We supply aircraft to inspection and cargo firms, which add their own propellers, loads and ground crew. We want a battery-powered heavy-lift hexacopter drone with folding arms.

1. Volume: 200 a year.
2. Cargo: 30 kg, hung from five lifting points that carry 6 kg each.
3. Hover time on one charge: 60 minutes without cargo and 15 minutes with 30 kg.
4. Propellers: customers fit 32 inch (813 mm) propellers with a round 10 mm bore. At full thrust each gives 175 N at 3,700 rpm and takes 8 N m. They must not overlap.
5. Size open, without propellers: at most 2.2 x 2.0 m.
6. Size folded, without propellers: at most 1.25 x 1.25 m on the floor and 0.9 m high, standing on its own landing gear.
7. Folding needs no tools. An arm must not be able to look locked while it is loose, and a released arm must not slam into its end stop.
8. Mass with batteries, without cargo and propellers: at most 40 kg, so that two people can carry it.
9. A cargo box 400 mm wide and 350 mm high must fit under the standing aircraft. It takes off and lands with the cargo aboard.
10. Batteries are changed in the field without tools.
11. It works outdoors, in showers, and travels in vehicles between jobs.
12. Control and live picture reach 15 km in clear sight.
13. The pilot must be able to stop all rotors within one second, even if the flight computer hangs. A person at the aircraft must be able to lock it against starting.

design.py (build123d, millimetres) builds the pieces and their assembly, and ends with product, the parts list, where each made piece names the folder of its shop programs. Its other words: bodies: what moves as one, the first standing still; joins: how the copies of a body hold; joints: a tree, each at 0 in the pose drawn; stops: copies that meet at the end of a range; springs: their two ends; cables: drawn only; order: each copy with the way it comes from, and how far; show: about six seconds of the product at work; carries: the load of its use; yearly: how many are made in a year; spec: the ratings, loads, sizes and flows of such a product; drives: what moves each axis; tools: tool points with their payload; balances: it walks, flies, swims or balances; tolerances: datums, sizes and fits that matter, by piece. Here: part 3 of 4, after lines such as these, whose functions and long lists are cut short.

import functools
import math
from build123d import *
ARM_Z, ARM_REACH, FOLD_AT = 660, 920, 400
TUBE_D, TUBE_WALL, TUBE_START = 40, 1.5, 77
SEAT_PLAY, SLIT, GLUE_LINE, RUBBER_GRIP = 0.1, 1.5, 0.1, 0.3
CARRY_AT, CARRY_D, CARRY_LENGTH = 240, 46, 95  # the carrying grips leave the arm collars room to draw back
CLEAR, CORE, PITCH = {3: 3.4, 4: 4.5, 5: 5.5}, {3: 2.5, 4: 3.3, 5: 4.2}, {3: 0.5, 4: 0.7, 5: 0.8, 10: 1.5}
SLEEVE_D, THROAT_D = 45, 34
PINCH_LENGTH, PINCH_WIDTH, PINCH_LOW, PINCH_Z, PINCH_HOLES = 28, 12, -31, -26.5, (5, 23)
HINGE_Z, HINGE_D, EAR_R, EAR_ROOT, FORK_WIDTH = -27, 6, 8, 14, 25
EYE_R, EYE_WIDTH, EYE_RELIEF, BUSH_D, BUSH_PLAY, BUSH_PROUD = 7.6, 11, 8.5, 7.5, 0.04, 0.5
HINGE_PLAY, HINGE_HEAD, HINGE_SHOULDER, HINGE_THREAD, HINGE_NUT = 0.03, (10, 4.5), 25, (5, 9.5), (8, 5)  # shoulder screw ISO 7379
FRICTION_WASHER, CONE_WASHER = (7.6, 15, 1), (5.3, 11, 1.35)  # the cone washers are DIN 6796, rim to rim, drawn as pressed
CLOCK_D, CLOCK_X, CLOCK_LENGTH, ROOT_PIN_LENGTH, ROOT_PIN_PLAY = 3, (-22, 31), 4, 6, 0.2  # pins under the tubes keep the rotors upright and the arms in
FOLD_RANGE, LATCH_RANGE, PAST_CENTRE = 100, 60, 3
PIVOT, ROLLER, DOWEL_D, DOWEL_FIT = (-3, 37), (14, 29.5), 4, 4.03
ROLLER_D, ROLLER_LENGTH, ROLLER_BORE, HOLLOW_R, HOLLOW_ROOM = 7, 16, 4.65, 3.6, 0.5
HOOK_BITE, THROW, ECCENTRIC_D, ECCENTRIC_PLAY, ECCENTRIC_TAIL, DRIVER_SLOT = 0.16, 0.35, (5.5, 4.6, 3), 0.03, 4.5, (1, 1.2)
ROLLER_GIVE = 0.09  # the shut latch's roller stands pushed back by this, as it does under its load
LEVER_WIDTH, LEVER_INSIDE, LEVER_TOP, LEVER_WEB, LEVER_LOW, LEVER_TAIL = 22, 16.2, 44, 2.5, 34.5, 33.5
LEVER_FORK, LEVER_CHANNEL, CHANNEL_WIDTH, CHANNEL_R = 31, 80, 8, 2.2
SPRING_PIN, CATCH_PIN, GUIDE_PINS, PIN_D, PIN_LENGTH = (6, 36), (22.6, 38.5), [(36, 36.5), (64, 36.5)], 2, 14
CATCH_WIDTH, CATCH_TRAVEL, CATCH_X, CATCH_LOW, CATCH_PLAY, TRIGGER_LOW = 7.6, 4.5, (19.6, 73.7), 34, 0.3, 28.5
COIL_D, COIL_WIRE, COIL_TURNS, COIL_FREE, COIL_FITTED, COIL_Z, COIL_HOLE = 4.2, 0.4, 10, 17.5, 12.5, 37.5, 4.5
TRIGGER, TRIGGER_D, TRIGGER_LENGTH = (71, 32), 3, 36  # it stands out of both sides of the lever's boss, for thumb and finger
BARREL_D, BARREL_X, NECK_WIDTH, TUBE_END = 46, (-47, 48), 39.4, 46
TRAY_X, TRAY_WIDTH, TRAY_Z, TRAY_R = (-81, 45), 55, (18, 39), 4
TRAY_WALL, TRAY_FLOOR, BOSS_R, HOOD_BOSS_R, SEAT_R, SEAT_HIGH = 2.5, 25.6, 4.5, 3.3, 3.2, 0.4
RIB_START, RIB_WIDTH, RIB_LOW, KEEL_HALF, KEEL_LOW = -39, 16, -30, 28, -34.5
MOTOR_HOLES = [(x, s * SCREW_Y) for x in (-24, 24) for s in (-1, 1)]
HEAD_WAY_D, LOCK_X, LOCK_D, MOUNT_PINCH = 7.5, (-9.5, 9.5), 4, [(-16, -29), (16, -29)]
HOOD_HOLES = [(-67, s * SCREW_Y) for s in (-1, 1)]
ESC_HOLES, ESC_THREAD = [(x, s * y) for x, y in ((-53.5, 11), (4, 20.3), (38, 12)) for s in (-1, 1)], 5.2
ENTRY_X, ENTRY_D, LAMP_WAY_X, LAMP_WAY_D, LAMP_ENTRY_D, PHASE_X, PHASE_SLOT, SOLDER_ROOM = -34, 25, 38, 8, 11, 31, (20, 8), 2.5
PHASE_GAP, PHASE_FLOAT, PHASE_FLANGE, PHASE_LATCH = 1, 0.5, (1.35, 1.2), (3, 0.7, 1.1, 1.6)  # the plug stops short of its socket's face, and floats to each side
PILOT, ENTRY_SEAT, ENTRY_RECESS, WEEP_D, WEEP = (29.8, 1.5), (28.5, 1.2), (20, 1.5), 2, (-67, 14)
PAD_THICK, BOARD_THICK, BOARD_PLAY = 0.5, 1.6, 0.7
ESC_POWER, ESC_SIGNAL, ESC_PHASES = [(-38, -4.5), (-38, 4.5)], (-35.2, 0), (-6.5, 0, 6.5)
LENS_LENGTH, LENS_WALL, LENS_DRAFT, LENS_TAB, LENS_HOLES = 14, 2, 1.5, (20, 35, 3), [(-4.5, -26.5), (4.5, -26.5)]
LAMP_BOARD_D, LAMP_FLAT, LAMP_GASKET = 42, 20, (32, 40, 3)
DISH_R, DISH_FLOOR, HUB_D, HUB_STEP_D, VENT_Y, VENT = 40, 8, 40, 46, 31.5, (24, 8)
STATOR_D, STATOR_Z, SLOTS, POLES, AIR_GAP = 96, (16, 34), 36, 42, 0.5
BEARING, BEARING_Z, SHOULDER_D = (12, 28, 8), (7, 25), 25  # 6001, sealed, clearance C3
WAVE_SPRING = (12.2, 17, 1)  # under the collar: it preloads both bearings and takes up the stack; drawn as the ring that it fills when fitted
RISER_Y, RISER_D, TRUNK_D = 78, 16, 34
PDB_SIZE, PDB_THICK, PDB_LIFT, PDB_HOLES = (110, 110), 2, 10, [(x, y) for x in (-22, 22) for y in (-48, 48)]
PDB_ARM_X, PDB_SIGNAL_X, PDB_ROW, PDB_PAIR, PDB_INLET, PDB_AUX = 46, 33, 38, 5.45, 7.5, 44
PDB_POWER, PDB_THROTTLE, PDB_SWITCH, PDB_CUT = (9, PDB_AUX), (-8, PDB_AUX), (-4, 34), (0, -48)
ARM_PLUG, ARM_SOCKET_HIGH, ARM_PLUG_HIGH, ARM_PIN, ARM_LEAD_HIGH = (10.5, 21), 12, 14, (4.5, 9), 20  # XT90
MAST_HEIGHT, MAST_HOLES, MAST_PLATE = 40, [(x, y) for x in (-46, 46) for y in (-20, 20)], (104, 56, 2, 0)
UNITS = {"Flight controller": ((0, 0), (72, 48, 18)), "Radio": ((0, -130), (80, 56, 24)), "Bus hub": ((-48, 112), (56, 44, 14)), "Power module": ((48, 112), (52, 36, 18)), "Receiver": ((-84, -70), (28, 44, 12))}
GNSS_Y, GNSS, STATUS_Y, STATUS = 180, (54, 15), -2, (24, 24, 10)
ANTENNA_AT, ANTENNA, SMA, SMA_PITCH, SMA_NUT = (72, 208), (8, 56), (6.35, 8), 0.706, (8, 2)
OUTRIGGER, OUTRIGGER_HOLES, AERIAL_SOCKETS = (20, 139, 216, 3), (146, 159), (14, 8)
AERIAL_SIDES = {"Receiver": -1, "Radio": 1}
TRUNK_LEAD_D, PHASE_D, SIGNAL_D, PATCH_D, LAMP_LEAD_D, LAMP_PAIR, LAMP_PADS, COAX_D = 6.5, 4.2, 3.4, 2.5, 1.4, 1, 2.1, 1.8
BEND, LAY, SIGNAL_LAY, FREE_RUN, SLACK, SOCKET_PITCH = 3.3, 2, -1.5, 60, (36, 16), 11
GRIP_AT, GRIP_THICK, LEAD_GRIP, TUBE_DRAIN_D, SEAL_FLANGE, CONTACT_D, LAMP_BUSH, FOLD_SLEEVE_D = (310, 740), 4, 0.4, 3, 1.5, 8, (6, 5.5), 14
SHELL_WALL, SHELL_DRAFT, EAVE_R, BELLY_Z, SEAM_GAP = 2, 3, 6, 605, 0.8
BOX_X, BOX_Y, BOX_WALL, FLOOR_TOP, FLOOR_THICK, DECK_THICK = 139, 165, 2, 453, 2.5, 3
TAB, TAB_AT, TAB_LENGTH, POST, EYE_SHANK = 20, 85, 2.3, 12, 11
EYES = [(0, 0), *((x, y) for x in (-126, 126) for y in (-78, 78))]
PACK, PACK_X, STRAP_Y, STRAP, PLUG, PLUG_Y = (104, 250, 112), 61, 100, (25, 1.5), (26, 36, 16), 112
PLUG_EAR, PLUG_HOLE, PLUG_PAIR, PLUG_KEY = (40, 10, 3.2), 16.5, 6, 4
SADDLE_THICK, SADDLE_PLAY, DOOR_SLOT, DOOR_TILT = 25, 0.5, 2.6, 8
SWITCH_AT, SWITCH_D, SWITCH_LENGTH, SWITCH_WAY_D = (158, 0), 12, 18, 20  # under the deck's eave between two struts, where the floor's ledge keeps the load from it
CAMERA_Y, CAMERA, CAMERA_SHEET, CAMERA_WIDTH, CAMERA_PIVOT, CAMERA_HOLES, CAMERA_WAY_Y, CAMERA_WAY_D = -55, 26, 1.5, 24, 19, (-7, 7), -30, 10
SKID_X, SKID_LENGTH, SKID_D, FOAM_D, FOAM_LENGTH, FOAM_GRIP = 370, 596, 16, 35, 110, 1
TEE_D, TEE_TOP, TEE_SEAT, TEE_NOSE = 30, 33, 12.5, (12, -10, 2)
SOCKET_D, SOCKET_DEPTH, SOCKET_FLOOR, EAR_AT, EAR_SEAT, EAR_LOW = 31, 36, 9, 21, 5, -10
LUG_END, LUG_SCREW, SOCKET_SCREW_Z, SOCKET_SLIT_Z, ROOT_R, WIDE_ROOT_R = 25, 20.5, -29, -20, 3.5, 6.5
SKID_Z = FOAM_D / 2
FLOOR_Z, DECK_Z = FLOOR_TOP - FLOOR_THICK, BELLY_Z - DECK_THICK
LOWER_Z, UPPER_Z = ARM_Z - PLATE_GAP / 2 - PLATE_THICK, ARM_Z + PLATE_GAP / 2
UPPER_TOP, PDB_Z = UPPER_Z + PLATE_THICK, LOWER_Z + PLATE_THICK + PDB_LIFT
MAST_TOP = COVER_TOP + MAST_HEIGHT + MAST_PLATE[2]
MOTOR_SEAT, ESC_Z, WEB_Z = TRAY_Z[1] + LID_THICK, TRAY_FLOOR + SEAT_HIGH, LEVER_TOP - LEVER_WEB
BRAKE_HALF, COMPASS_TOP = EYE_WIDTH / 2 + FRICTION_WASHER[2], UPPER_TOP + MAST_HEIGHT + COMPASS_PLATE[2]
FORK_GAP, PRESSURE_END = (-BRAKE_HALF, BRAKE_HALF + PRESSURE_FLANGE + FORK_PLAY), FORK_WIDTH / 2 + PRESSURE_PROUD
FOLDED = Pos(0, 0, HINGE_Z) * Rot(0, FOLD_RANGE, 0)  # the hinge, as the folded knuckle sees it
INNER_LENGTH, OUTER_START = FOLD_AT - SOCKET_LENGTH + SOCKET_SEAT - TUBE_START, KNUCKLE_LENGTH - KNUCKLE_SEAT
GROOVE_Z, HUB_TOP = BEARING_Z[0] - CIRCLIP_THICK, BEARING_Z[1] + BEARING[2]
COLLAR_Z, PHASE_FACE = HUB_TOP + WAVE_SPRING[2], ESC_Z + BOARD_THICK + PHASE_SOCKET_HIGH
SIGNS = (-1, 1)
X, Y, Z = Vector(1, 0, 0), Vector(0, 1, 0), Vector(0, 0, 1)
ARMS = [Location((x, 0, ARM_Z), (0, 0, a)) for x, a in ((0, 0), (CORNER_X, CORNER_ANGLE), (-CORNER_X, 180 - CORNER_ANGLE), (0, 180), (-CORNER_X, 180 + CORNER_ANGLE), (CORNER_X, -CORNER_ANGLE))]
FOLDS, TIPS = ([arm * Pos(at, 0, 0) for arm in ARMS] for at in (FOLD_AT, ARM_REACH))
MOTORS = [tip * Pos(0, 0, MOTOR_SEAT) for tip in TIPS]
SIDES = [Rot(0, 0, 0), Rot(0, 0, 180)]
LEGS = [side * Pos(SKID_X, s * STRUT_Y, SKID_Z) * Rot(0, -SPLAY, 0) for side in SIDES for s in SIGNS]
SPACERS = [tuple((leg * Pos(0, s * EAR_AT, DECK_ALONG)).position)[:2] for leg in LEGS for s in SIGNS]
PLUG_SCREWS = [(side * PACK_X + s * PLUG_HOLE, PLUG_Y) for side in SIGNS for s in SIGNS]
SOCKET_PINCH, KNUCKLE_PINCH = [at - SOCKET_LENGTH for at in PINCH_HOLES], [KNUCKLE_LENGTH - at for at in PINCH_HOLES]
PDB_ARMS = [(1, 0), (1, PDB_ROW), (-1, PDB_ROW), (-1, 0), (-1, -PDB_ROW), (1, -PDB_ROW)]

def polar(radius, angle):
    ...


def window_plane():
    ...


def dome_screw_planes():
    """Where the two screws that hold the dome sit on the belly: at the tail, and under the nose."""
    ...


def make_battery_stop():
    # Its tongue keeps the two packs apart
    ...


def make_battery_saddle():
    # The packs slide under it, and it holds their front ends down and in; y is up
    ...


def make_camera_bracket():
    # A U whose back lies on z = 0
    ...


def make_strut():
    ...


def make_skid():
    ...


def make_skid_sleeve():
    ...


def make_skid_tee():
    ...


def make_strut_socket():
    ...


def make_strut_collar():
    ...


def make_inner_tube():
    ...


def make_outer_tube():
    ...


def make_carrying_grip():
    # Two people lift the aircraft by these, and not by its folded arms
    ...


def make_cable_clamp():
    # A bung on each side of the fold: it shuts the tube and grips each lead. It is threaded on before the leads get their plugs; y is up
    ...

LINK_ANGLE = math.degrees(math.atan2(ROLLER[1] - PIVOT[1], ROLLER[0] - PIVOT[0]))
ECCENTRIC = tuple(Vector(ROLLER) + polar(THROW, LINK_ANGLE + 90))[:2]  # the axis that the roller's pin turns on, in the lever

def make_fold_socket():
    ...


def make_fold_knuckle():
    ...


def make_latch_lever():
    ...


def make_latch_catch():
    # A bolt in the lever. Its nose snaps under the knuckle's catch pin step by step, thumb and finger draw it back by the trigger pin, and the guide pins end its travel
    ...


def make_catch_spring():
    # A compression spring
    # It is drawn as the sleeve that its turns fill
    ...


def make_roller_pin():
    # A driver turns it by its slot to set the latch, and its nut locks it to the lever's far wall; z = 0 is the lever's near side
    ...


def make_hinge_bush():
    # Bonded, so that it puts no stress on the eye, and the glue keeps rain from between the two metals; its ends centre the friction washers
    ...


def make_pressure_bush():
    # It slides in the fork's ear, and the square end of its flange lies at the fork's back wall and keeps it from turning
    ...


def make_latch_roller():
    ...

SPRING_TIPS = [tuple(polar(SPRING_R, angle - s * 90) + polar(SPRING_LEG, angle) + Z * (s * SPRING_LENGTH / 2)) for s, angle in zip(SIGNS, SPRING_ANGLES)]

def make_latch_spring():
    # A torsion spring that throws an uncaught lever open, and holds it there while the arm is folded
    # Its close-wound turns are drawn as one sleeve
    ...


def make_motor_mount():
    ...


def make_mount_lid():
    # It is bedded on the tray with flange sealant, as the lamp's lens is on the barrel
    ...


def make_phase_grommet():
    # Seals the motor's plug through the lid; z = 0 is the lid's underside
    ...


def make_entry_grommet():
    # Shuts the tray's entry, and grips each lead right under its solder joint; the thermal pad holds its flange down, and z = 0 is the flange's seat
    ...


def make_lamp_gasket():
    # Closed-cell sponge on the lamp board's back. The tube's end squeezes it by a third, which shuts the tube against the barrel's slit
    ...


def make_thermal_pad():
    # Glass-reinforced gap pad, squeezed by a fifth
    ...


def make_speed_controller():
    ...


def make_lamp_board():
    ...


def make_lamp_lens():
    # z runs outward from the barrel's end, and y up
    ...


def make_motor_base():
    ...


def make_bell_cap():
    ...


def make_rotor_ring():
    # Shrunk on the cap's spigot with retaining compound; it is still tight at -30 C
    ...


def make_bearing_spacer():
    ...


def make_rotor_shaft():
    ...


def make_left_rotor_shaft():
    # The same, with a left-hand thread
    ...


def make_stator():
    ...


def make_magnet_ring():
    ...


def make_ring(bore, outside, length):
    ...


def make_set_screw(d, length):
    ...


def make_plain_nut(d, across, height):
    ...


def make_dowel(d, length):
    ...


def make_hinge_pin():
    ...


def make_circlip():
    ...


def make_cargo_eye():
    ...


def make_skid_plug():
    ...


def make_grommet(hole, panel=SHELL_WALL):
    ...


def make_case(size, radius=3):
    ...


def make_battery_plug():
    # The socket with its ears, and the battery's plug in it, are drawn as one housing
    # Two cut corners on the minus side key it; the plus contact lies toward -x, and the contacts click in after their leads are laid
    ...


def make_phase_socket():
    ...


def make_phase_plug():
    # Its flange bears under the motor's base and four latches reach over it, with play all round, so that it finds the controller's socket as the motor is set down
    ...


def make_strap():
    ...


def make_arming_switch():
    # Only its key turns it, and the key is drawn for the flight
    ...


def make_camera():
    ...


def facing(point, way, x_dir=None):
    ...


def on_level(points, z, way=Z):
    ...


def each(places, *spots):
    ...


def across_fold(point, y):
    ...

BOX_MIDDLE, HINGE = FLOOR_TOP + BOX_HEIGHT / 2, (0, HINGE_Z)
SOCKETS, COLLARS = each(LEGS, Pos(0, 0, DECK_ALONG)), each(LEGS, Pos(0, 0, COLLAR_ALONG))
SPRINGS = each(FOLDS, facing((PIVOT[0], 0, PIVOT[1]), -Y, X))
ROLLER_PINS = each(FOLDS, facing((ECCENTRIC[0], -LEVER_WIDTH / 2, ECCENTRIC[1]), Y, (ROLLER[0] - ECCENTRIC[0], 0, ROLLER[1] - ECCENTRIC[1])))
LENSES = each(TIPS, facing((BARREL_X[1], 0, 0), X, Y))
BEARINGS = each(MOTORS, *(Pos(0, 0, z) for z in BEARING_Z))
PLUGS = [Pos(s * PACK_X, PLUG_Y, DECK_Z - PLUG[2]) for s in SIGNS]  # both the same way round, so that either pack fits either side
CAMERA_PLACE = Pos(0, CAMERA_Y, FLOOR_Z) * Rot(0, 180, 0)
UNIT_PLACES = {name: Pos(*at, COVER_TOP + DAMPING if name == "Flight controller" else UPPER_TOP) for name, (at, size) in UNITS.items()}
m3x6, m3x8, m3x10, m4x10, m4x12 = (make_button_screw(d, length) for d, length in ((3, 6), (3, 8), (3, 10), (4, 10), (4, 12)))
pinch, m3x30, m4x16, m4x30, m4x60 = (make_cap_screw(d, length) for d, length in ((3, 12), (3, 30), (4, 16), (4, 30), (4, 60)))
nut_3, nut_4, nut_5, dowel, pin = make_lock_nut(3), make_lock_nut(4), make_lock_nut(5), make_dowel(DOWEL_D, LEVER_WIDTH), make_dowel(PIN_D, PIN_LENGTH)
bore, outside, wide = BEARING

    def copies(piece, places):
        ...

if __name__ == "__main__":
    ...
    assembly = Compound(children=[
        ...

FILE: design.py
        *copies(make_cargo_eye(), [facing((x, y, FLOOR_Z), -Z, X) for x, y in EYES]),  # Cargo eye
        *copies(nut_5, on_level(EYES, FLOOR_TOP)),  # Eye nut
        Pos(0, CAMERA_WAY_Y, FLOOR_Z) * make_grommet(CAMERA_WAY_D, FLOOR_THICK),  # Camera grommet-1
        CAMERA_PLACE * make_camera_bracket(),  # Camera bracket-1
        CAMERA_PLACE * Pos(0, 0, CAMERA_PIVOT) * make_camera(),  # Camera-1
        *copies(m3x6, [CAMERA_PLACE * facing((s * (CAMERA / 2 + CAMERA_SHEET), 0, CAMERA_PIVOT), X * s) for s in SIGNS]),  # Camera screw, thread lock
        facing((*SWITCH_AT, DECK_Z), -Z, X) * make_arming_switch(),  # Arming switch-1
        Pos(*SWITCH_AT, BELLY_Z) * make_plain_nut(SWITCH_D, 14, 2.5),  # Switch nut-1
        *copies(make_case(PACK, 4), [Pos(s * PACK_X, 0, FLOOR_TOP) for s in SIGNS]),  # Battery
        *copies(make_battery_plug(), PLUGS),  # Battery plug
        *copies(make_dowel(CONTACT_D, PLUG[1]), each(PLUGS, *(facing((s * PLUG_PAIR, -PLUG[1] / 2, PLUG[2] / 2), Y) for s in SIGNS))),  # Plug contact
        *copies(m3x6, on_level(PLUG_SCREWS, DECK_Z - PLUG_EAR[2], -Z)),  # Plug screw, thread lock
        Pos(0, STRAP_Y, FLOOR_Z) * make_strap(),  # Battery strap-1
        facing((0, SADDLE_THICK / 2 - STRAP_Y, FLOOR_TOP), -Y, X) * make_battery_saddle(),  # Battery saddle-1
        *copies(make_battery_stop(), each(SIDES, Pos(0, BOX_WALL - BOX_Y, FLOOR_TOP))),  # Battery stop
        *copies(make_strut_socket(), SOCKETS),  # Strut socket
        *copies(m4x16, on_level(SPACERS, DECK_Z - EAR_SEAT, -Z)),  # Socket screw, thread lock
        *copies(make_strut(), each(LEGS, Pos(0, 0, TEE_SEAT))),  # Strut
        *copies(make_strut_collar(), COLLARS),  # Strut collar
        *copies(pinch, each(SOCKETS, facing((LUG_SCREW, -PINCH_WIDTH / 2, SOCKET_SCREW_Z), -Y)) + each(COLLARS, facing((LUG_SCREW, -PINCH_WIDTH / 2, 0), -Y))),  # Strut pinch screw, thread lock
        *copies(make_skid_tee(), LEGS),  # Skid tee
        *copies(make_set_screw(4, 4), each(LEGS, Pos(0, 0, SKID_D / 2 + 4))),  # Tee screw, thread lock
        *copies(make_skid(), each(SIDES, facing((SKID_X, 2 - SKID_LENGTH / 2, SKID_Z), Y))),  # Skid
        *copies(make_skid_sleeve(), each(SIDES, *(facing((SKID_X, s * SKID_LENGTH / 2, SKID_Z), Y * -s) for s in SIGNS))),  # Skid sleeve
        *copies(make_skid_plug(), each(SIDES, *(facing((SKID_X, s * (SKID_LENGTH / 2 - 2), SKID_Z), Y * s) for s in SIGNS))),  # Skid plug
        *copies(make_inner_tube(), each(ARMS, Pos(TUBE_START, 0, 0))),  # Inner tube
        *copies(make_carrying_grip(), each(ARMS, facing((CARRY_AT, 0, 0), X))),  # Carrying grip
        *copies(make_cable_clamp(), [arm * facing((at, 0, 0), X, Y) for at in GRIP_AT for arm in ARMS]),  # Cable clamp
        *copies(make_fold_socket(), FOLDS),  # Fold socket
        *copies(pinch, each(FOLDS, *(facing((x, -PINCH_WIDTH / 2, PINCH_Z), -Y) for x in SOCKET_PINCH))),  # Socket pinch screw, thread lock
        *copies(make_hinge_pin(), each(FOLDS, facing((0, -FORK_WIDTH / 2, HINGE_Z), -Y))),  # Hinge pin
        *copies(make_ring(*FRICTION_WASHER), each(FOLDS, *(facing((0, s * EYE_WIDTH / 2, HINGE_Z), Y * s) for s in SIGNS))),  # Friction washer
        *copies(make_pressure_bush(), each(FOLDS, FOLDED * facing((0, BRAKE_HALF, 0), Y, -Z))),  # Pressure bush
        *copies(make_ring(*CONE_WASHER), each(FOLDS, *(facing((0, PRESSURE_END + n * CONE_WASHER[2], HINGE_Z), Y) for n in range(2)))),  # Cone washer
        *copies(make_plain_nut(HINGE_THREAD[0], *HINGE_NUT), across_fold(HINGE, PRESSURE_END + 2 * CONE_WASHER[2])),  # Hinge nut
        *copies(make_dowel(CLOCK_D, CLOCK_LENGTH), [fold * Pos(x, 0, -SLEEVE_D / 2) for x in CLOCK_X for fold in FOLDS]),  # Tube pin
        *copies(make_fold_knuckle(), FOLDS),  # Fold knuckle
        *copies(make_hinge_bush(), across_fold(HINGE, -EYE_WIDTH / 2 - BUSH_PROUD)),  # Hinge bush
        *copies(pinch, each(FOLDS, *(facing((x, -PINCH_WIDTH / 2, PINCH_Z), -Y) for x in KNUCKLE_PINCH))),  # Knuckle pinch screw, thread lock
        *copies(pin, across_fold(SPRING_PIN, -PIN_LENGTH / 2)),  # Spring pin
        *copies(pin, across_fold(CATCH_PIN, -PIN_LENGTH / 2)),  # Catch pin
        *copies(make_latch_spring(), SPRINGS),  # Latch spring
        *copies(make_latch_lever(), FOLDS),  # Latch lever
        *copies(dowel, across_fold(PIVOT, -LEVER_WIDTH / 2)),  # Lever pin
        *copies(make_roller_pin(), ROLLER_PINS),  # Roller pin
        *copies(nut_3, across_fold(ECCENTRIC, LEVER_WIDTH / 2)),  # Roller nut
        *copies(make_latch_roller(), across_fold(tuple(Vector(ROLLER) - polar(ROLLER_GIVE, LINK_ANGLE)), -ROLLER_LENGTH / 2)),  # Latch roller
        *copies(make_latch_catch(), FOLDS),  # Latch catch
        *copies(make_dowel(TRIGGER_D, TRIGGER_LENGTH), across_fold(TRIGGER, -TRIGGER_LENGTH / 2)),  # Trigger pin
        *copies(make_catch_spring(), each(FOLDS, facing((LEVER_CHANNEL, 0, COIL_Z), -X))),  # Catch spring
        *copies(pin, each(FOLDS, *(facing((x, -PIN_LENGTH / 2, z), Y) for x, z in GUIDE_PINS))),  # Guide pin

        *copies(make_outer_tube(), each(FOLDS, Pos(OUTER_START, 0, 0))),  # Outer tube
        *copies(make_motor_mount(), TIPS),  # Motor mount
        *copies(m4x16, each(TIPS, *(facing((x, -RIB_WIDTH / 2, z), -Y) for x, z in MOUNT_PINCH))),  # Mount pinch screw, thread lock
        *copies(make_set_screw(LOCK_D, 4), each(TIPS, *(facing((x, s * (BARREL_D / 2 - 0.3), 0), Y * s) for s in SIGNS for x in LOCK_X))),  # Mount lock screw, thread lock
        *copies(make_ring(LAMP_BUSH[0], LAMP_WAY_D + RUBBER_GRIP, LAMP_BUSH[1]), each(TIPS, Pos(LAMP_WAY_X, 0, TRAY_FLOOR - LAMP_BUSH[1]))),  # Lamp grommet
        *copies(make_entry_grommet(), each(TIPS, Pos(ENTRY_X, 0, TRAY_FLOOR - ENTRY_SEAT[1]))),  # Entry grommet
        *copies(make_thermal_pad(), each(TIPS, Pos(0, 0, TRAY_FLOOR))),  # Thermal pad
        *copies(make_speed_controller(), each(TIPS, Pos(0, 0, ESC_Z))),  # Speed controller
        *copies(make_phase_socket(), each(TIPS, Pos(PHASE_X, 0, ESC_Z + BOARD_THICK))),  # Phase socket
        *copies(m3x6, each(TIPS, *on_level(ESC_HOLES, ESC_Z + BOARD_THICK))),  # Controller screw, thread lock
        *copies(make_mount_lid(), each(TIPS, Pos(0, 0, TRAY_Z[1]))),  # Mount lid
        *copies(make_phase_grommet(), each(TIPS, Pos(PHASE_X, 0, TRAY_Z[1]))),  # Phase grommet
        *copies(m3x30, each(TIPS, *on_level(HOOD_HOLES, TRAY_Z[0], -Z))),  # Hood screw, thread lock
        *copies(make_lamp_lens(), LENSES),  # Lamp lens
        *copies(make_lamp_board(), LENSES),  # Lamp board
        *copies(make_lamp_gasket(), each(LENSES, Pos(0, 0, -LAMP_GASKET[2]))),  # Lamp gasket
        *copies(m3x8, each(LENSES, *on_level(LENS_HOLES, LENS_TAB[2]))),  # Lens screw, nylon patch
        *copies(make_motor_base(), MOTORS),  # Motor base
        *copies(make_phase_plug(), each(TIPS, Pos(PHASE_X, 0, PHASE_FACE + PHASE_GAP))),  # Phase plug
        *copies(m4x30, each(TIPS, *on_level(MOTOR_HOLES, TRAY_Z[0], -Z))),  # Motor screw, thread lock
        *copies(make_stator(), MOTORS),  # Stator
        *copies(make_ring(17.7, outside, wide), BEARINGS),  # Bearing outer ring
        *copies(make_ring(bore, 17.1, wide), BEARINGS),  # Bearing inner ring
        *copies(make_bearing_spacer(), each(MOTORS, Pos(0, 0, BEARING_Z[0] + wide))),  # Bearing spacer
        *copies(make_left_rotor_shaft(), MOTORS[::2]),  # Left rotor shaft
        *copies(make_rotor_shaft(), MOTORS[1::2]),  # Rotor shaft
        *copies(make_ring(*WAVE_SPRING), each(MOTORS, Pos(0, 0, HUB_TOP))),  # Wave spring
        *copies(make_bell_cap(), MOTORS),  # Bell cap
        *copies(make_rotor_ring(), MOTORS),  # Rotor ring
        *copies(make_magnet_ring(), MOTORS),  # Rotor magnets
        *copies(make_circlip(), each(MOTORS, Pos(0, 0, GROOVE_Z))),  # Shaft circlip
    ])


# ---------------------------------------------------------------- the product

SIX = range(1, 7)
NOSES = [arm.x_axis.direction for arm in ARMS]
ACROSS = [arm.y_axis.direction for arm in ARMS]


def in_full(piece):
    """Every screw is locked: by its nut, by a patch where it meets plastic or is undone by hand, or else by thread lock."""
    if not piece.endswith(" screw") or piece == "Bracket screw":
        return piece
    return f"{piece}, nylon patch" if piece in ("Dome screw", "Door screw", "Lens screw") else f"{piece}, thread lock"


def named(piece, *numbers):
    return [f"{in_full(piece)}-{n}" for n in numbers]


def first(piece, count, skip=0):
    return named(piece, *range(skip + 1, skip + count + 1))


def of_arm(k, **pieces):
    """The copies that arm k has of each piece, by how many an arm has."""
    return [name for piece, count in pieces.items() for name in first(piece.replace("_", " "), count, (k - 1) * count)]


def shaft_of(k):
    """The odd arms' rotors turn clockwise, seen from above."""
    return f"{'Left rotor shaft' if k % 2 else 'Rotor shaft'}-{(k + 1) // 2}"


def point(place, *at):
    return [round(v, 3) for v in (place * Pos(*at)).position]


def made(material, finish, *names, **more):
    return {name: {"folder": name.lower().replace(" ", "_"), "material": material, "finish": finish, **more} for name in names}


def bought(what, *names, **more):
    return {in_full(name): {"bought": what, **more} for name in names}


def thread(d, start, end, male=False, pitch=None):
    return {"male": male, "d": d, "pitch": pitch or PITCH[d], "from": list(start), "to": list(end)}


CARBON_PLATE = "phenolic laminate"
CARBON_FRAME = "aluminium 7075-T6"
CARBON_TUBE = "aluminium 7075-T6"
MOTOR = "frameless brushless outrunner motor 9618, 36 slots and 42 poles, 100 rpm/V, 52 V, 55 A lasting and 85 A for seconds, sensorless"
CONNECTOR = "keyed anti-spark panel socket with plug, two 8 mm contacts, 150 A lasting, 250 A for seconds"
ARM_CONNECTOR, PHASE_CONNECTOR = "keyed board socket with angled plug XT90, 45 A lasting, 90 A for seconds", "three-pole board socket with floating snap-in plug, 4 mm contacts, 60 A lasting, 100 A for seconds"
ALLOY, STRONG = "aluminium 6061-T6", "aluminium 7075-T6"
CARBON, BLACK, BRIGHT, WHITE, STAINLESS = "#41454f plastic", "#1f2125 plastic", "aluminium", "#eef1f6 plastic", "stainless steel"  # on aluminium the two dark ones are anodising

PIECES = {
    **made("ASA", WHITE, "Dome", "Belly"),
    **made("acrylic", "#15171a plastic", "Status window"),  # smoked, so that the lamp shines through
    **made("PA12", WHITE, "Dome block", "Dome post"),
    **made("PC", "clear", "Lamp lens"),
    **made("rubber EPDM", "#d5dae2 rubber", "Arm collar"),
    **made("rubber EPDM", "black rubber", "Phase grommet", "Entry grommet", "Cable clamp"),
    **made("silicone", "grey rubber", "Thermal pad"),
    **made("foam", "black foam", "Damping pad", "Battery stop", "Battery saddle", "Lamp gasket"),
    **made("foam", "#55585e foam", "Skid sleeve", "Carrying grip"),
    **made(CARBON_PLATE, CARBON, "Mast plate", "Compass plate", "Antenna outrigger", "Side wall", "Front wall", "Battery door"),
    **made(CARBON_FRAME, CARBON, "Lower plate", "Upper plate", "Hatch cover", "Deck", "Box floor"),
    **made(CARBON_TUBE, CARBON, "Inner tube", "Outer tube", "Strut", "Skid"),
    **made(ALLOY, BLACK, "Root clamp", "Deck spacer", "Corner post", "Wall bracket", "Strut socket", "Strut collar", "Skid tee"),
    **made(STRONG, BLACK, "Fold socket", "Fold knuckle", "Latch lever", "Latch catch"),
    **made(ALLOY, BRIGHT, "Motor mount", "Mount lid", "Motor base", "Bell cap", "Bearing spacer"),
    **made("aluminium 5052-H32", BLACK, "Camera bracket"),
    **made("stainless steel 303", "blackened steel", "Roller pin", threads=[thread(3, (0, 0, LEVER_WIDTH + ECCENTRIC_TAIL), (0, 0, LEVER_WIDTH - 1), True)]),
    **made("stainless steel 303", "blackened steel", "Pressure bush"),
    **made("stainless steel 420", STAINLESS, "Latch roller", "Rotor shaft", "Left rotor shaft"),
    **made("stainless spring steel 301", STAINLESS, "Latch spring", flexible=True),
    **made("stainless steel 304", STAINLESS, "Catch spring"),
    **made("phosphor bronze", "bronze", "Hinge bush"),
    **made("mild steel S235", "#101113 paint", "Rotor ring"),
    **made("FR4", "green", "Distribution board", "Speed controller"),
    **made("FR4", "black", "Lamp board"),
    **bought("ISO7380 M3x6", "Board screw", "Standoff screw", "Hatch screw", "Plug screw", "Camera screw", "Controller screw"), **bought("ISO7380 M3x8", "Lens screw", "Outrigger screw", finish=STAINLESS), **bought("ISO7380 M3x10", "Bracket screw"),
    **bought("ISO7380 M4x10", "Dome screw"), **bought("ISO7380 M4x12", "Spacer screw", "Box screw"),
    **bought("ISO4762 M3x12", "Strut pinch screw", "Socket pinch screw", "Knuckle pinch screw", finish="blackened steel"), **bought("ISO4762 M3x30", "Hood screw", finish=STAINLESS),
    **bought("ISO4762 M4x16", "Socket screw"), **bought("ISO4762 M4x16", "Mount pinch screw", finish=STAINLESS), **bought("ISO4762 M4x30", "Motor screw", finish=STAINLESS), **bought("ISO4762 M4x60", "Clamp bolt"),
    **bought("ISO4026 M4x4", "Tee screw", "Mount lock screw", finish="blackened steel"),
    **bought("ISO10511 M3", "Roller nut", finish="blackened steel"),
    **bought("all-metal lock nut DIN 980 M5, stainless", "Hinge nut", material="stainless steel", finish="blackened steel", threads=[thread(HINGE_THREAD[0], (0, 0, 0), (0, 0, HINGE_NUT[1]))]),
    **bought("ISO10511 M3", "Bracket nut"), **bought("ISO10511 M4", "Clamp nut"), **bought("ISO7040 M5", "Eye nut"), **bought("INSERT M4x6", "Dome insert"), **bought("CLINCH M3", "Hatch nut", "Outrigger nut"),
    **bought("hardened dowel pin ISO 8734 4 m6 x 22", "Lever pin", material="stainless steel 420", finish="blackened steel"),
    **bought("coiled spring pin ISO 8750 2 x 14", "Spring pin", "Catch pin", "Guide pin", material="stainless steel 420", finish="blackened steel"),  # 2.2 when free, drawn solid and as fitted
    **bought("coiled spring pin ISO 8750 3 x 36", "Trigger pin", material="stainless steel 420", finish="blackened steel"),
    **bought("spring pin ISO 8752 3 x 4", "Tube pin", material="stainless steel 420", finish="blackened steel"), **bought("spring pin ISO 8752 3 x 6", "Root pin", material="stainless steel 420", finish=STAINLESS),
    **bought("shoulder screw ISO 7379 6 x 25, M5, hardened stainless", "Hinge pin", material="stainless steel 420", finish="blackened steel",
             threads=[thread(HINGE_THREAD[0], (0, 0, -HINGE_SHOULDER), (0, 0, -HINGE_SHOULDER - HINGE_THREAD[1]), True)]),
    **bought("friction washer 7.6 x 15 x 1", "Friction washer", material="phenolic laminate", finish=BLACK),
    **bought("conical spring washer DIN 6796 5", "Cone washer", material="stainless spring steel 301", finish="blackened steel"),
    **bought("wave spring washer 12 x 17, 1.8 free, 30 N at 1 high", "Wave spring", material="stainless spring steel 301", finish=STAINLESS),
    **bought("self-adhesive sponge rubber edge seal, L section, by the metre", "Seam seal", material="rubber EPDM", finish="#d5dae2 rubber"),
    **bought("soldered board fuse 60 A, 75 V DC, slow, opens within 15 s at 120 A", "Arm fuse", material="PA6", finish=WHITE, grams=2),
    **bought(ARM_CONNECTOR, "Arm socket", "Arm plug", material="PA6", finish="#e0b020 plastic"), **bought(PHASE_CONNECTOR, "Phase socket", "Phase plug", material="PA6", finish=BLACK),
    **bought("BEARING 6001", "Bearing outer ring", "Bearing inner ring"), **bought("circlip DIN 471 12 x 1", "Shaft circlip", material="spring steel", finish="blackened steel", flexible=True),
    **bought("hexagon standoff M3 x 10, tapped through", "Board standoff", material="brass", finish="brass", threads=[thread(3, (0, 0, 0), (0, 0, PDB_LIFT))]),
    **bought("hexagon standoff M3 x 40, tapped through", "Mast standoff", material="aluminium", finish=BLACK, threads=[thread(3, (0, 0, 0), (0, 0, MAST_HEIGHT))]),
    **bought("knurled thumb screw DIN 653 M4 x 10", "Door screw", material="stainless steel", finish=STAINLESS, threads=[thread(4, (0, 0, 0), (0, 0, -10), True)]),
    **bought("eye bolt M5, stainless, 70 kg", "Cargo eye", material="stainless steel", finish=STAINLESS, threads=[thread(5, (0, 0, 0), (0, 0, -EYE_SHANK), True)]),
    **bought("rubber end plug for a tube 16 x 1.5", "Skid plug", material="rubber", finish="black rubber"),
    **bought("push-in cable grommet for a 34 hole", "Trunk grommet", material="rubber", finish="black rubber"), **bought("push-in cable grommet for a 16 hole", "Riser grommet", material="rubber", finish="black rubber"),
    **bought("push-in cable grommet for a 10 hole", "Camera grommet", material="rubber", finish="black rubber"), **bought("rubber cable bush for an 8 hole", "Lamp grommet", material="rubber", finish="black rubber"),
    **bought("hook-and-loop battery strap 25 x 900", "Battery strap", material="fabric", finish="black fabric", flexible=True),  # it is opened and shut under the floor
    **bought(MOTOR, "Stator", material="steel", finish="copper", grams=480), **bought(MOTOR, "Rotor magnets", material="steel", finish="nickel", grams=92),
    **bought("lithium battery 14S 51.8 V 30 Ah with protection board and thermistor", "Battery", material="ABS", finish="#27344f plastic", grams=6000),
    **bought(CONNECTOR, "Battery plug", material="PA6", finish="#e0b020 plastic"), **bought(CONNECTOR, "Plug contact", material="copper", finish="gold"),
    **bought("flight controller with inertial unit and barometer, 5 V 2 W", "Flight controller", material="aluminium", finish="#30343a plastic", grams=90),
    **bought("data and video radio, 15 km, two antennas in diversity, with fan, 12 V 8 W", "Radio", material="ABS", finish=BLACK, grams=130),
    **bought("CAN bus hub module, 5 V 0.2 W", "Bus hub", material="ABS", finish=BLACK, grams=35),
    **bought("power module, 18 to 65 V in, 5 V 3 A and 12 V 3 A out, fused", "Power module", material="aluminium", finish=BLACK, grams=55),
    **bought("radio control receiver with a switched output, 20 km, two antennas in diversity, 5 V", "Receiver", material="ABS", finish=BLACK, grams=20),
    **bought("sleeve dipole antenna 2.4 GHz, SMA bulkhead with RG178 lead", "Antenna", material="ABS", finish=BLACK, grams=8, threads=[thread(SMA[0], (0, 0, 0), (0, 0, SMA[1]), True, SMA_PITCH)]),
    **bought("SMA panel nut 1/4-36, serrated", "Antenna nut", material="brass", finish="gold", threads=[thread(SMA[0], (0, 0, 0), (0, 0, SMA_NUT[1]), False, SMA_PITCH)]),
    **bought("GNSS receiver with compass, 5 V", "Satellite receiver", material="ABS", finish="white plastic", grams=45),
    **bought("status LED module, 5 V 0.5 W", "Status lamp", material="PC", finish="clear", grams=10),
    **bought("observation camera 1080p, sealed, 12 V 2 W", "Camera", material="aluminium", finish=BLACK, grams=35, threads=[thread(3, (s * CAMERA / 2, 0, 0), (s * (CAMERA / 2 - 6), 0, 0)) for s in SIGNS]),
    **bought("sealed key switch 12 mm, two poles, key free in both positions, arming", "Arming switch", material="stainless steel", finish=STAINLESS, grams=10, threads=[thread(SWITCH_D, (0, 0, 0), (0, 0, -12), True, 0.75)]),
    **bought("panel nut M12 x 0.75", "Switch nut", material="stainless steel", finish=STAINLESS, threads=[thread(SWITCH_D, (0, 0, 0), (0, 0, 2.5), False, 0.75)]),
}

BODIES = {"frame": []}
JOINTS, STOPS, JOINS = [], [], []
for k, fold, motor, out, across in zip(SIX, FOLDS, MOTORS, NOSES, ACROSS):
    BODIES[f"arm {k}"] = of_arm(k, Fold_knuckle=1, Hinge_bush=1, Knuckle_pinch_screw=2, Spring_pin=1, Catch_pin=1, Latch_spring=1, Outer_tube=1, Motor_mount=1, Mount_pinch_screw=2, Mount_lock_screw=4, Thermal_pad=1,
                                Speed_controller=1, Controller_screw=6, Mount_lid=1, Hood_screw=2, Lamp_lens=1, Lamp_board=1, Lens_screw=2, Motor_base=1, Motor_screw=4, Stator=1, Bearing_outer_ring=2,
                                Lamp_grommet=1, Entry_grommet=1, Lamp_gasket=1, Phase_grommet=1, Phase_socket=1, Phase_plug=1, Friction_washer=2) + [f"Cable clamp-{k + 6}", f"Tube pin-{k + 6}"]
    BODIES[f"lever {k}"] = of_arm(k, Latch_lever=1, Lever_pin=1, Roller_pin=1, Roller_nut=1, Latch_roller=1, Guide_pin=2, Catch_spring=1)
    BODIES[f"catch {k}"] = of_arm(k, Latch_catch=1, Trigger_pin=1)
    BODIES[f"rotor {k}"] = of_arm(k, Bearing_inner_ring=2, Bearing_spacer=1, Wave_spring=1, Bell_cap=1, Rotor_ring=1, Rotor_magnets=1, Shaft_circlip=1) + [shaft_of(k)]
    JOINTS += [
        {"name": f"fold {k}", "type": "hinge", "on": "frame", "moves": f"arm {k}", "at": point(fold, 0, 0, HINGE_Z), "axis": list(across), "range": [0, FOLD_RANGE],
         "after": {f"catch {k}": CATCH_TRAVEL, f"latch {k}": LATCH_RANGE}, "holds_by": of_arm(k, Latch_roller=1, Fold_socket=1)},
        {"name": f"latch {k}", "type": "hinge", "on": f"arm {k}", "moves": f"lever {k}", "at": point(fold, PIVOT[0], 0, PIVOT[1]), "axis": list(-across), "range": [0, LATCH_RANGE],
         "after": {f"catch {k}": CATCH_TRAVEL}, "holds_by": of_arm(k, Latch_catch=1, Catch_pin=1)},
        {"name": f"catch {k}", "type": "slide", "on": f"lever {k}", "moves": f"catch {k}", "at": point(fold, GUIDE_PINS[0][0], 0, WEB_Z - 2), "axis": list(out), "range": [0, CATCH_TRAVEL]},
        {"name": f"rotor {k}", "type": "hinge", "on": f"arm {k}", "moves": f"rotor {k}", "at": point(motor, 0, 0, BEARING_Z[1]), "axis": [0, 0, (-1) ** k]}]  # neighbours turn opposite ways
    STOPS += [{"joint": f"fold {k}", "at": at, "between": of_arm(k, Fold_knuckle=1, Fold_socket=1)} for at in (0, FOLD_RANGE)]
    STOPS += [{"joint": f"latch {k}", "at": at, "between": of_arm(k, Latch_lever=1, Fold_knuckle=1)} for at in (0, LATCH_RANGE)]
    STOPS += [{"joint": f"catch {k}", "at": at, "between": [f"Latch catch-{k}", pin]} for at, pin in zip((CATCH_TRAVEL, 0), of_arm(k, Guide_pin=2))]
    JOINS += [[f"{a}-{k}", f"{b}-{k}", how] for a, b, how in (
        ("Inner tube", "Fold socket", "clamp"), ("Outer tube", "Fold knuckle", "clamp"), ("Outer tube", "Motor mount", "clamp"),
        ("Hinge bush", "Fold knuckle", "glue"), ("Spring pin", "Fold knuckle", "press"), ("Catch pin", "Fold knuckle", "press"), ("Lever pin", "Latch lever", "press"), ("Trigger pin", "Latch catch", "press"),
        ("Stator", "Motor base", "glue"), ("Rotor ring", "Bell cap", "press"), ("Rotor magnets", "Rotor ring", "glue"),
        ("Lamp grommet", "Motor mount", "press"), ("Entry grommet", "Motor mount", "press"), ("Lamp gasket", "Lamp board", "glue"), ("Phase grommet", "Mount lid", "press"), ("Cable clamp", "Inner tube", "press"), ("Carrying grip", "Inner tube", "press"),
        ("Phase socket", "Speed controller", "solder"), ("Phase plug", "Motor base", "snap"), ("Tube pin", "Fold socket", "press"), ("Root pin", "Root clamp", "press"))]
    JOINS += [[ring, f"Motor base-{k}", "press"] for ring in of_arm(k, Bearing_outer_ring=2)] + [[f"Tube pin-{k + 6}", f"Fold knuckle-{k}", "press"], [f"Arm socket-{k}", "Distribution board-1", "solder"], [f"Arm fuse-{k}", "Distribution board-1", "solder"]]
    JOINS += [[f"Bell cap-{k}", shaft_of(k), "press"], *([washer, f"Fold knuckle-{k}", "glue"] for washer in of_arm(k, Friction_washer=2))]
    JOINS += [[pin, f"Latch lever-{k}", "press"] for pin in of_arm(k, Guide_pin=2)] + [[f"Cable clamp-{k + 6}", f"Outer tube-{k}", "press"]]
    JOINS += [[f"Arm collar-{k}", "Dome-1", "clamp"]]  # it is stretched over the necks of dome and belly, with no screw
    JOINS += [[f"Inner tube-{k}", clamp, "clamp"] for clamp in named("Root clamp", k, k + 6)]
for n in range(1, 5):
    skid = f"Skid-{(n + 1) // 2}"
    JOINS += [[f"Strut-{n}", f"Strut socket-{n}", "clamp"], [f"Strut-{n}", f"Strut collar-{n}", "clamp"], [f"Strut-{n}", f"Skid tee-{n}", "glue"], [skid, f"Skid tee-{n}", "glue"],
              [f"Skid sleeve-{n}", skid, "press"], [f"Skid plug-{n}", skid, "press"], [f"Corner post-{n}", f"Side wall-{1 + n % 2}", "glue"]]
JOINS += [[f"{a}-1", "Dome-1", "glue"] for a in ("Status window", "Dome block", "Dome post")] + [[post, "Front wall-1", "glue"] for post in first("Corner post", 2)]
JOINS += [[f"{a}-1", f"{b}-1", "glue"] for a, b in (  # on double-sided tape, and can be peeled off
    ("Damping pad", "Hatch cover"), ("Flight controller", "Damping pad"), ("Radio", "Upper plate"), ("Bus hub", "Upper plate"), ("Power module", "Upper plate"),
    ("Receiver", "Upper plate"), ("Satellite receiver", "Compass plate"), ("Status lamp", "Mast plate"), ("Seam seal", "Belly"), ("Battery saddle", "Deck"))]
JOINS += [["Battery stop-1", "Front wall-1", "glue"], ["Battery stop-2", "Battery door-1", "glue"], *([nut, "Upper plate-1", "press"] for nut in first("Hatch nut", 8) + first("Outrigger nut", 8))]
JOINS += [["Dome insert-1", "Dome block-1", "press"], ["Dome insert-2", "Dome post-1", "press"]]  # melted in
JOINS += [["Battery strap-1", pack, "tie"] for pack in first("Battery", 2)]  # drawn tight and shut by hook and loop


def put(names, way=None, travel=30, **more):
    return {"put": names, **({"from": list(way), "travel": travel} if way is not None else {}), **more}


def group(name, *steps):
    return {"group": name, "steps": list(steps)}


def arm_steps(k):
    """The controller comes with its leads on, threaded through the entry grommet. They go down through mount and tube, and all that closes the tray follows; their plugs are fitted last."""
    out, across, bearings = NOSES[k - 1], ACROSS[k - 1], [[f"Bearing outer ring-{n}", f"Bearing inner ring-{n}"] for n in (2 * k - 1, 2 * k)]
    def fit(way=None, travel=30, **pieces):
        return put(of_arm(k, **pieces), way, travel)
    locks, washers = of_arm(k, Mount_lock_screw=4), of_arm(k, Friction_washer=2)
    return [
        group(f"bell {k}", put([shaft_of(k)]), fit(Z, 45, Bell_cap=1), fit(-Z, 40, Rotor_ring=1), fit(-Z, 40, Rotor_magnets=1), fit(-Z, 40, Wave_spring=1)),
        group(f"motor {k}", fit(Motor_base=1), put(bearings[0], -Z), fit(Z, Bearing_spacer=1), put(bearings[1], Z), fit(-Z, Phase_plug=1), fit(Z, Stator=1), put([f"@bell {k}"], Z, 40), fit(-Z, Shaft_circlip=1)),
        group(f"lid {k}", fit(Mount_lid=1), fit(-Z, Phase_grommet=1)),
        group(f"controller {k}", fit(Speed_controller=1), fit(Z, Phase_socket=1)),
        group(f"lamp {k}", fit(Lamp_lens=1), fit(-out, Lamp_board=1), fit(-out, Lamp_gasket=1)),
        group(f"tip {k}", fit(Outer_tube=1), fit(out, 140, Motor_mount=1), put(locks[:2], -across), put(locks[2:], across), fit(-across, 40, Mount_pinch_screw=2),
              fit(Z, Lamp_grommet=1, Entry_grommet=1), fit(Z, Thermal_pad=1), put([f"@controller {k}"], Z), fit(Z, Controller_screw=6), put([f"Cable clamp-{k + 6}"], -out, GRIP_AT[1] - FOLD_AT),
              put([f"@lamp {k}"], out), fit(out, Lens_screw=2), put([f"@lid {k}"], Z), fit(-Z, 70, Hood_screw=2), put([f"@motor {k}"], Z), fit(-Z, 90, Motor_screw=4)),
        group(f"sprung bolt {k}", fit(Latch_catch=1), fit(out, Catch_spring=1)),
        group(f"handle {k}", fit(Latch_lever=1), put([f"@sprung bolt {k}"], -Z), fit(-across, Guide_pin=2), fit(-across, 40, Trigger_pin=1)),
        group(f"fork {k}", fit(Fold_socket=1), {"put": of_arm(k, Pressure_bush=1), "path": [list(across * (FORK_GAP[1] - PRESSURE_END - 0.5)), list(out * 25)]}),
        group(f"boom {k}", fit(Fold_knuckle=1), fit(-across, Hinge_bush=1), fit(-across, Spring_pin=1, Catch_pin=1), put(washers[:1], -across), put(washers[1:], across),
              put([f"@fork {k}"], -out, 40), fit(-across, 45, Hinge_pin=1), *(put([washer], across) for washer in of_arm(k, Cone_washer=2)), fit(across, Hinge_nut=1),
              fit(Z, Latch_spring=1), fit(-across, 40, Latch_roller=1), {"put": [f"@handle {k}"], "path": [list(out * (CATCH_TRAVEL + 1)), [0, 0, 30]]},
              fit(-across, 40, Lever_pin=1, Roller_pin=1), fit(across, Roller_nut=1),
              put([f"@tip {k}"], out, 90), fit(-out, 70, Inner_tube=1), put(named("Tube pin", k, k + 6), -Z), fit(-across, Socket_pinch_screw=2, Knuckle_pinch_screw=2),
              fit(-out, 270, Carrying_grip=1), fit(-out, 170, Arm_collar=1), fit(-out, GRIP_AT[0], Cable_clamp=1))]


def leg_steps(side):
    a, b = 2 * side - 1, 2 * side
    up, across = LEGS[a].z_axis.direction, LEGS[a].y_axis.direction
    return [group(f"leg {side}", put([f"Skid-{side}"]), *(put([f"{piece}-{n}"], across * s, travel) for n, s in zip((a, b), SIGNS) for piece, travel in (("Skid tee", 240), ("Skid plug", 20), ("Skid sleeve", 120))),
                  put(named("Tee screw", a, b), up), put(named("Strut", a, b), up), put(named("Strut collar", a, b), up, 160)),
            put([f"@leg {side}"], -up, 40), put(named("Strut pinch screw", a, a + 4), -across), put(named("Strut pinch screw", b, b + 4), -across)]


COLLARS_BACK = {f"Arm collar-{k}": list(out * 12) for k, out in zip(SIX, NOSES)}
ORDER = [
    *(step for k in SIX for step in arm_steps(k)),
    put(["Lower plate-1"]), put(["Trunk grommet-2", *first("Riser grommet", 2, 2)], -Z, 12), put(first("Deck spacer", 8), -Z), put(first("Spacer screw", 8), Z),
    group("board", put(["Distribution board-1"]), put(first("Arm fuse", 6), Z), put(first("Arm socket", 6), Z)),
    put(first("Board standoff", 4), Z), put(first("Standoff screw", 4), -Z), put(["@board"], Z), put(first("Board screw", 4), Z),
    put(first("Root clamp", 6), Z), put(first("Root pin", 6), Z), *(put([f"@boom {k}"], Z, 60) for k in SIX), put(first("Arm plug", 6), Z), put(first("Root clamp", 6, 6), Z),
    group("top", put(["Upper plate-1"]), put(first("Hatch nut", 8) + first("Outrigger nut", 8), -Z), put(first("Riser grommet", 2, 4), -Z, 12), put(first("Mast standoff", 4, 4), Z), put(first("Standoff screw", 4, 8), -Z)), put(["@top"], Z),
    put(first("Clamp bolt", 24), Z, 80), put(first("Clamp nut", 24), -Z),
    group("hatch", put(["Hatch cover-1"]), put(first("Mast standoff", 4), Z), put(first("Standoff screw", 4, 4), -Z)), put(["@hatch"], Z), put(first("Hatch screw", 8), Z),
    put(["Damping pad-1"], Z, 50), put([f"{name}-1" for name in UNITS], Z, 50),
    *(step for n in range(1, 5) for step in (group(f"aerial {n}", put(named("Antenna outrigger", n)), put(named("Antenna", n), -Z), put(named("Antenna nut", n), Z)), put([f"@aerial {n}"], Z, 70))),
    put(first("Outrigger screw", 8), Z), put(["Mast plate-1", "Compass plate-1"], Z), put(first("Board screw", 8, 4), Z), put(["Satellite receiver-1", "Status lamp-1"], Z),
    group("belly", put(["Belly-1"]), put(["Seam seal-1"], Z), *(put([grommet], -Z, 12) for grommet in ("Trunk grommet-1", *first("Riser grommet", 2)))), put(["@belly"], -Z, 70, aside=COLLARS_BACK),
    group("deck", put(["Deck-1"]), put(first("Corner post", 4), -Z), put(first("Box screw", 4), Z), put(first("Battery plug", 2) + first("Plug contact", 4), -Z), put(first("Plug screw", 4), -Z),
          put(["Arming switch-1"], -Z), put(["Switch nut-1"], Z)), put(["@deck"], -Z),
    put(first("Strut socket", 4), -Z), put(first("Socket screw", 8), -Z, 60), put(first("Side wall", 2), -Z, 160), put(["Front wall-1"], -Z, 160), put(["Battery saddle-1"], -Z, 160),
    *leg_steps(1), *leg_steps(2),
    group("floor", put(["Box floor-1"]), put(first("Cargo eye", 5), -Z), put(first("Eye nut", 5), Z),
          put(["Camera grommet-1"], -Z, 12), put(["Camera bracket-1"], -Z), put(named("Bracket screw", 5, 6), -Z, 50), put(named("Bracket nut", 5, 6), Z), put(["Camera-1"], -Z), put(named("Camera screw", 1), X), put(named("Camera screw", 2), -X)),
    put(["@floor"], -Z, 40), put(first("Box screw", 8, 4), -Z),
    *(step for n, s in ((1, 1), (2, -1)) for step in (put([f"Wall bracket-{n}"], X * s), put([f"Bracket screw-{n}"], X * s), put([f"Bracket nut-{n}"], X * -s), put([f"Bracket screw-{n + 2}"], -Z), put([f"Bracket nut-{n + 2}"], Z))),
    group("dome", put(["Dome-1"]), put(["Status window-1"], window_plane().z_dir), put(["Dome block-1", "Dome post-1"], -Z, 80),
          *(put(named("Dome insert", n), seat.z_dir) for n, seat in enumerate(dome_screw_planes(), 1))),
    put(["@dome"], Z, 150, aside=COLLARS_BACK), *(put(named("Dome screw", n), seat.z_dir) for n, seat in enumerate(dome_screw_planes(), 1)),
    {"put": ["Battery stop-1"], "path": [[0, 0, 20], [0, 340, 0]]}, put(first("Battery", 2), Y, 300), put(["Battery strap-1"], in_place="tied"),
    group("door", put(["Battery door-1"]), put(["Battery stop-2"], -Y)),
    put(["@door"], turn={"at": [0, BOX_Y, FLOOR_TOP], "axis": [1, 0, 0], "angle": -DOOR_TILT}, path=[[0, 0, TAB_LENGTH + 0.5], [0, 60, 0]]), put(first("Door screw", 2), Y)]


def cable(d, finish, *corners):
    """A lead through corners on their bodies, each rounded to a little over three diameters."""
    points, through = [Vector(at) for body, at in corners], []
    ways = [(b - a).normalized() for a, b in zip(points, points[1:])]
    for (body, at), corner, before, after in zip(corners, points, [ways[0], *ways], [*ways, ways[-1]]):
        reach = BEND * d * math.tan(math.radians(before.get_angle(after)) / 2)
        for spot, way in ((corner - before * reach, before), (corner + after * reach, after))[:1 + (reach > 0.5)]:
            through.append([body, [round(v, 2) for v in spot], [round(v, 4) for v in way]])
    return {"d": d, "finish": finish, "through": through}


def along(body, place, *corners):
    return [(body, point(place, *corner)) for corner in corners]


def in_frame(d, finish, *corners):
    return cable(d, finish, *along("frame", Location(), *corners))


def socket_at(unit, k, side):
    """The mouth of a unit's k-th socket from the middle, on its front or rear face."""
    return point(UNIT_PLACES[unit], k * SOCKET_PITCH, side * (UNITS[unit][1][1] / 2 - 1), UNITS[unit][1][2] / 2)


def patch(start, y, end):
    """A lead between two sockets that face each other or the same way; it crosses over at y."""
    return in_frame(PATCH_D, SHEATH, start, (start[0], y, start[2]), (end[0], y, end[2]), end)


def arm_cables(k):
    (side, row), arm, tip, body, top = PDB_ARMS[k - 1], ARMS[k - 1], TIPS[k - 1], f"arm {k}", PDB_Z + PDB_THICK
    face, over = side * (PDB_ARM_X + ARM_PLUG[0] / 2), top + ARM_SOCKET_HIGH + ARM_PLUG_HIGH + SIGNAL_D
    wires = [(PHASE_D, colour, LAY, [(face, row + side * s * PDB_PAIR, top + ARM_LEAD_HIGH)], pad) for s, colour, pad in zip(SIGNS, (MINUS, PLUS), ESC_POWER)]
    signal = [(side * PDB_SIGNAL_X, row, top), (side * PDB_SIGNAL_X, row, over), (face + side * SIGNAL_D, row, over)]
    for d, colour, lay, start, (pad_x, pad_y) in (*wires, (SIGNAL_D, SHEATH, SIGNAL_LAY, signal, ESC_SIGNAL)):
        turn = (start[0][1] - point(arm, 0, pad_y, 0)[1]) / NOSES[k - 1].Y if row else TUBE_START + 40
        yield cable(d, colour, *along("frame", Location(), *start), *along("frame", arm, (turn, pad_y, lay), (FOLD_AT - FREE_RUN, pad_y, lay)),
                    *along(body, arm, *((FOLD_AT + FREE_RUN + n * SLACK[0], pad_y, z) for n, z in enumerate((lay, lay, *(SLACK[1] * (-1) ** wave for wave in range(5)), lay)))),
                    *along(body, tip, (pad_x, pad_y, lay), (pad_x, pad_y, ESC_Z)))
    # A stiff braided sleeve holds the three leads together through the fold, and draws them back into the throat as it shuts
    yield cable(FOLD_SLEEVE_D, "black fabric", *along("frame", arm, (GRIP_AT[0] + GRIP_THICK, 0, LAY), (FOLD_AT - FREE_RUN, 0, LAY)), *along(body, arm, (FOLD_AT + FREE_RUN, 0, LAY)))
    for y in ESC_PHASES:  # the phase leads lie slack in the base's dish, and are drawn straight
        yield cable(PHASE_D, MINUS, *along(body, tip, (PHASE_X, y, MOTOR_SEAT + DISH_FLOOR), (PHASE_X, y, MOTOR_SEAT + STATOR_Z[0])))
    for s, colour in zip(SIGNS, (MINUS, PLUS)):
        yield cable(LAMP_LEAD_D, colour, *along(body, tip, (LAMP_WAY_X, s * LAMP_PADS, ESC_Z), (LAMP_WAY_X, s * LAMP_PADS, 12), (LAMP_WAY_X, s * LAMP_PAIR, 0), (BARREL_X[1], s * LAMP_PAIR, 0)))


def battery_cables(side):
    """Both plugs have plus toward -x, and like poles reach the board at opposite corners. So laid, their field at the compass cancels that of the arms' leads."""
    level, low = DECK_Z - PLUG[2] / 2, DECK_Z - 3.3 * TRUNK_LEAD_D
    for s, colour in zip(SIGNS, (PLUS, MINUS)):
        x, y, out, drop = side * PACK_X + s * PLUG_PAIR, -side * s * PDB_INLET, PLUG_Y + PLUG[1] / 2, 2.1 * BEND * TRUNK_LEAD_D
        yield in_frame(TRUNK_LEAD_D, colour, (x, PACK[1] / 2, level - drop), (x, out + drop / 2, level - drop), (x, out + drop / 2, level), (x, out, level))
        yield in_frame(TRUNK_LEAD_D, colour, (x, out - PLUG[1], level), (x, 80, level), (x, 45, low), (x, y, low), (side * PDB_INLET, y, low), (side * PDB_INLET, y, PDB_Z))

def avionics_cables():
    fc, radio, hub, power, receiver = (functools.partial(socket_at, name) for name in UNITS)
    top, between, under, mast, compass = PDB_Z + PDB_THICK, ARM_Z + 8, DECK_Z - 12, MAST_TOP + 5, COMPASS_TOP + 5
    end = power(-1, -1)
    yield in_frame(3.5, SHEATH, (*PDB_POWER, top), (*PDB_POWER, between), (4, RISER_Y, between), (4, RISER_Y, end[2] + 8), (end[0], RISER_Y, end[2]), end)
    end = fc(0, 1)
    yield in_frame(SIGNAL_D, SHEATH, (*PDB_THROTTLE, top), (*PDB_THROTTLE, between), (-3, RISER_Y, between), (-3, RISER_Y, end[2]), (end[0], 45, end[2]), end)
    start = receiver(0.5, -1)
    yield in_frame(PATCH_D, SHEATH, start, (start[0], -104, start[2]), (-56, -104, start[2]), (-50, -RISER_Y - 2, start[2] + 13), (-3.5, -RISER_Y - 2, start[2] + 13), (-3.5, -RISER_Y - 2, between), (*PDB_CUT, between), (*PDB_CUT, top))
    yield patch(power(0, -1), 62, fc(2, 1))
    yield patch(hub(-0.5, -1), 60, fc(-2, 1))
    yield patch(receiver(0.5, 1), -36, fc(-2, -1))
    yield patch(radio(-2, 1), -60, fc(0, -1))
    yield patch(power(1, -1), -70, radio(2, 1))
    end = hub(-0.5, 1)
    yield in_frame(PATCH_D, SHEATH, (-GNSS[0] / 2, GNSS_Y, compass), (end[0], GNSS_Y, compass), (end[0], GNSS_Y, end[2]), end)
    end = fc(2, -1)
    yield in_frame(PATCH_D, SHEATH, (STATUS[0] / 2, STATUS_Y, mast), (66, STATUS_Y, mast), (66, STATUS_Y, end[2] + 4), (66, -40, end[2] + 4), (end[0], -40, end[2]), end)
    high, low = LOWER_Z - 4, BELLY_Z + 12
    yield in_frame(PATCH_D, SHEATH, (*SWITCH_AT, DECK_Z + SWITCH_LENGTH), (*SWITCH_AT, high), (110, 0, high), (70, 0, low), (0, RISER_Y - 3, low), (0, RISER_Y - 3, between - 6), (*PDB_SWITCH, between - 6), (*PDB_SWITCH, top))
    end, back = radio(0, 1), (0, CAMERA_Y + CAMERA / 2, FLOOR_Z - CAMERA_PIVOT)
    yield in_frame(SIGNAL_D, SHEATH, back, (0, CAMERA_WAY_Y, back[2]), (0, CAMERA_WAY_Y, under - 8), (0, -RISER_Y, under - 8), (0, -RISER_Y, end[2]), end)


def antenna_cables():
    """From each unit's side to the antenna in the nose and the one in the tail; stick-on clips hold them on the upper plate."""
    (x, y), end = ANTENNA_AT, UPPER_TOP + SMA[1]
    for name, side in AERIAL_SIDES.items():
        width, length, height = UNITS[name][1]
        for s in SIGNS:
            start, run, over = point(UNIT_PLACES[name], side * (width / 2 + AERIAL_SOCKETS[1]), s * AERIAL_SOCKETS[0], height * 2 / 3), side * (x + 44), end + 7
            yield in_frame(COAX_D, SHEATH, start, (run, start[1], end), (run, s * (y - 44), end), (side * x, s * (y - 20), over), (side * x, s * y, over), (side * x, s * y, end))


# Supply rails
#   51.8 V: distribution board, fused 60 A for each arm, to each speed controller, 33 A lasting, 75 A for seconds; an XT90 plug under the hatch, and a twisted 12 AWG pair in the arm's tube
#   51.8 V: distribution board, fused 3 A, to the power module
#   12 V 3 A: power module to the radio with its fan, and from there to the camera
#   5 V 3 A: power module to the flight controller, and from there to bus hub, receivers and status lamp
#   12 V 0.3 A and 3.3 V: made on each speed controller while its enable line is high, for its gate drivers, its processor and the navigation lamp
# Each motor: 52 A at its rated 5 N m and 84 A at its peak, through a plug from its speed controller, which reads the rotor's place from the phases; there is no brake or encoder
# A hover with 30 kg of load takes 100 N and 4.6 N m of each rotor, and full thrust is 175 N at 8 N m
# Each speed controller: a lead of its own with throttle (two-way DShot), enable and ground, from the flight controller by way of a latching plug on the distribution board; it is soldered into the controller
# Each enable line has its own resistor, diode and capacitor on the distribution board, so that a short in one arm, to ground or to the supply, stops or holds that motor only
# Satellite receiver and compass: bus hub, and that to the flight controller. Control receiver, radio, status lamp: flight controller. Camera: radio. Radio and control receiver: two antennas each, on RG178
# Stop: the enable lines are fed through the arming key switch, by its two poles and two pairs of wires side by side, and the control receiver's own output pulls that feed low from the hand controller.
# Either takes the supply from all gate drivers in a quarter of a second, whatever the flight controller does.
# The rotors start only on a command from the hand controller, so that nobody stands among them
# The pairs are drawn straight
PLUS, MINUS, SHEATH = "red rubber", "black rubber", "grey rubber"
CABLES = [*(lead for k in SIX for lead in arm_cables(k)), *(lead for s in SIGNS for lead in battery_cables(s)), *avionics_cables(), *antenna_cables()]

SHOW = [{"move": {f"rotor {k}": 2160 for k in SIX}, "seconds": 2.2, "steady": True},
        *({"move": {f"{joint} {k}": to for k in SIX}, "seconds": seconds} for joint, to, seconds in (
            ("catch", CATCH_TRAVEL, 0.2), ("latch", LATCH_RANGE, 0.5), ("fold", 90, 1.3), ("fold", 0, 1.3), ("latch", 0, 0.5), ("catch", 0, 0.2)))]

product = {
    "name": "Heavy-lift folding hexacopter drone",
    "yearly": 200,
    "pieces": PIECES,
    "bodies": BODIES,
    "joins": JOINS,
    "joints": JOINTS,
    "stops": STOPS,
    "springs": [{"copy": f"Latch spring-{k}", "from": [f"lever {k}", point(spring, *SPRING_TIPS[0])], "to": [f"arm {k}", point(spring, *SPRING_TIPS[1])]} for k, spring in zip(SIX, SPRINGS)]
    + [{"copy": f"Catch spring-{k}", "from": [f"lever {k}", point(fold, LEVER_CHANNEL, 0, COIL_Z)], "to": [f"catch {k}", point(fold, LEVER_CHANNEL - COIL_FITTED, 0, COIL_Z)]} for k, fold in zip(SIX, FOLDS)],
    "drives": [{"joint": f"rotor {k}", "by": of_arm(k, Stator=1, Rotor_magnets=1), "rated": 5, "peak": 8, "speed": 3700 * 6} for k in SIX],
    "tools": [{"on": f"Cargo eye-{n}", "at": [x, y, FLOOR_Z - 20], "payload_kg": 6} for n, (x, y) in enumerate(EYES, 1)],
    "carries": [{"on": first("Cargo eye", 5), "newtons": 300}],
    "balances": True,
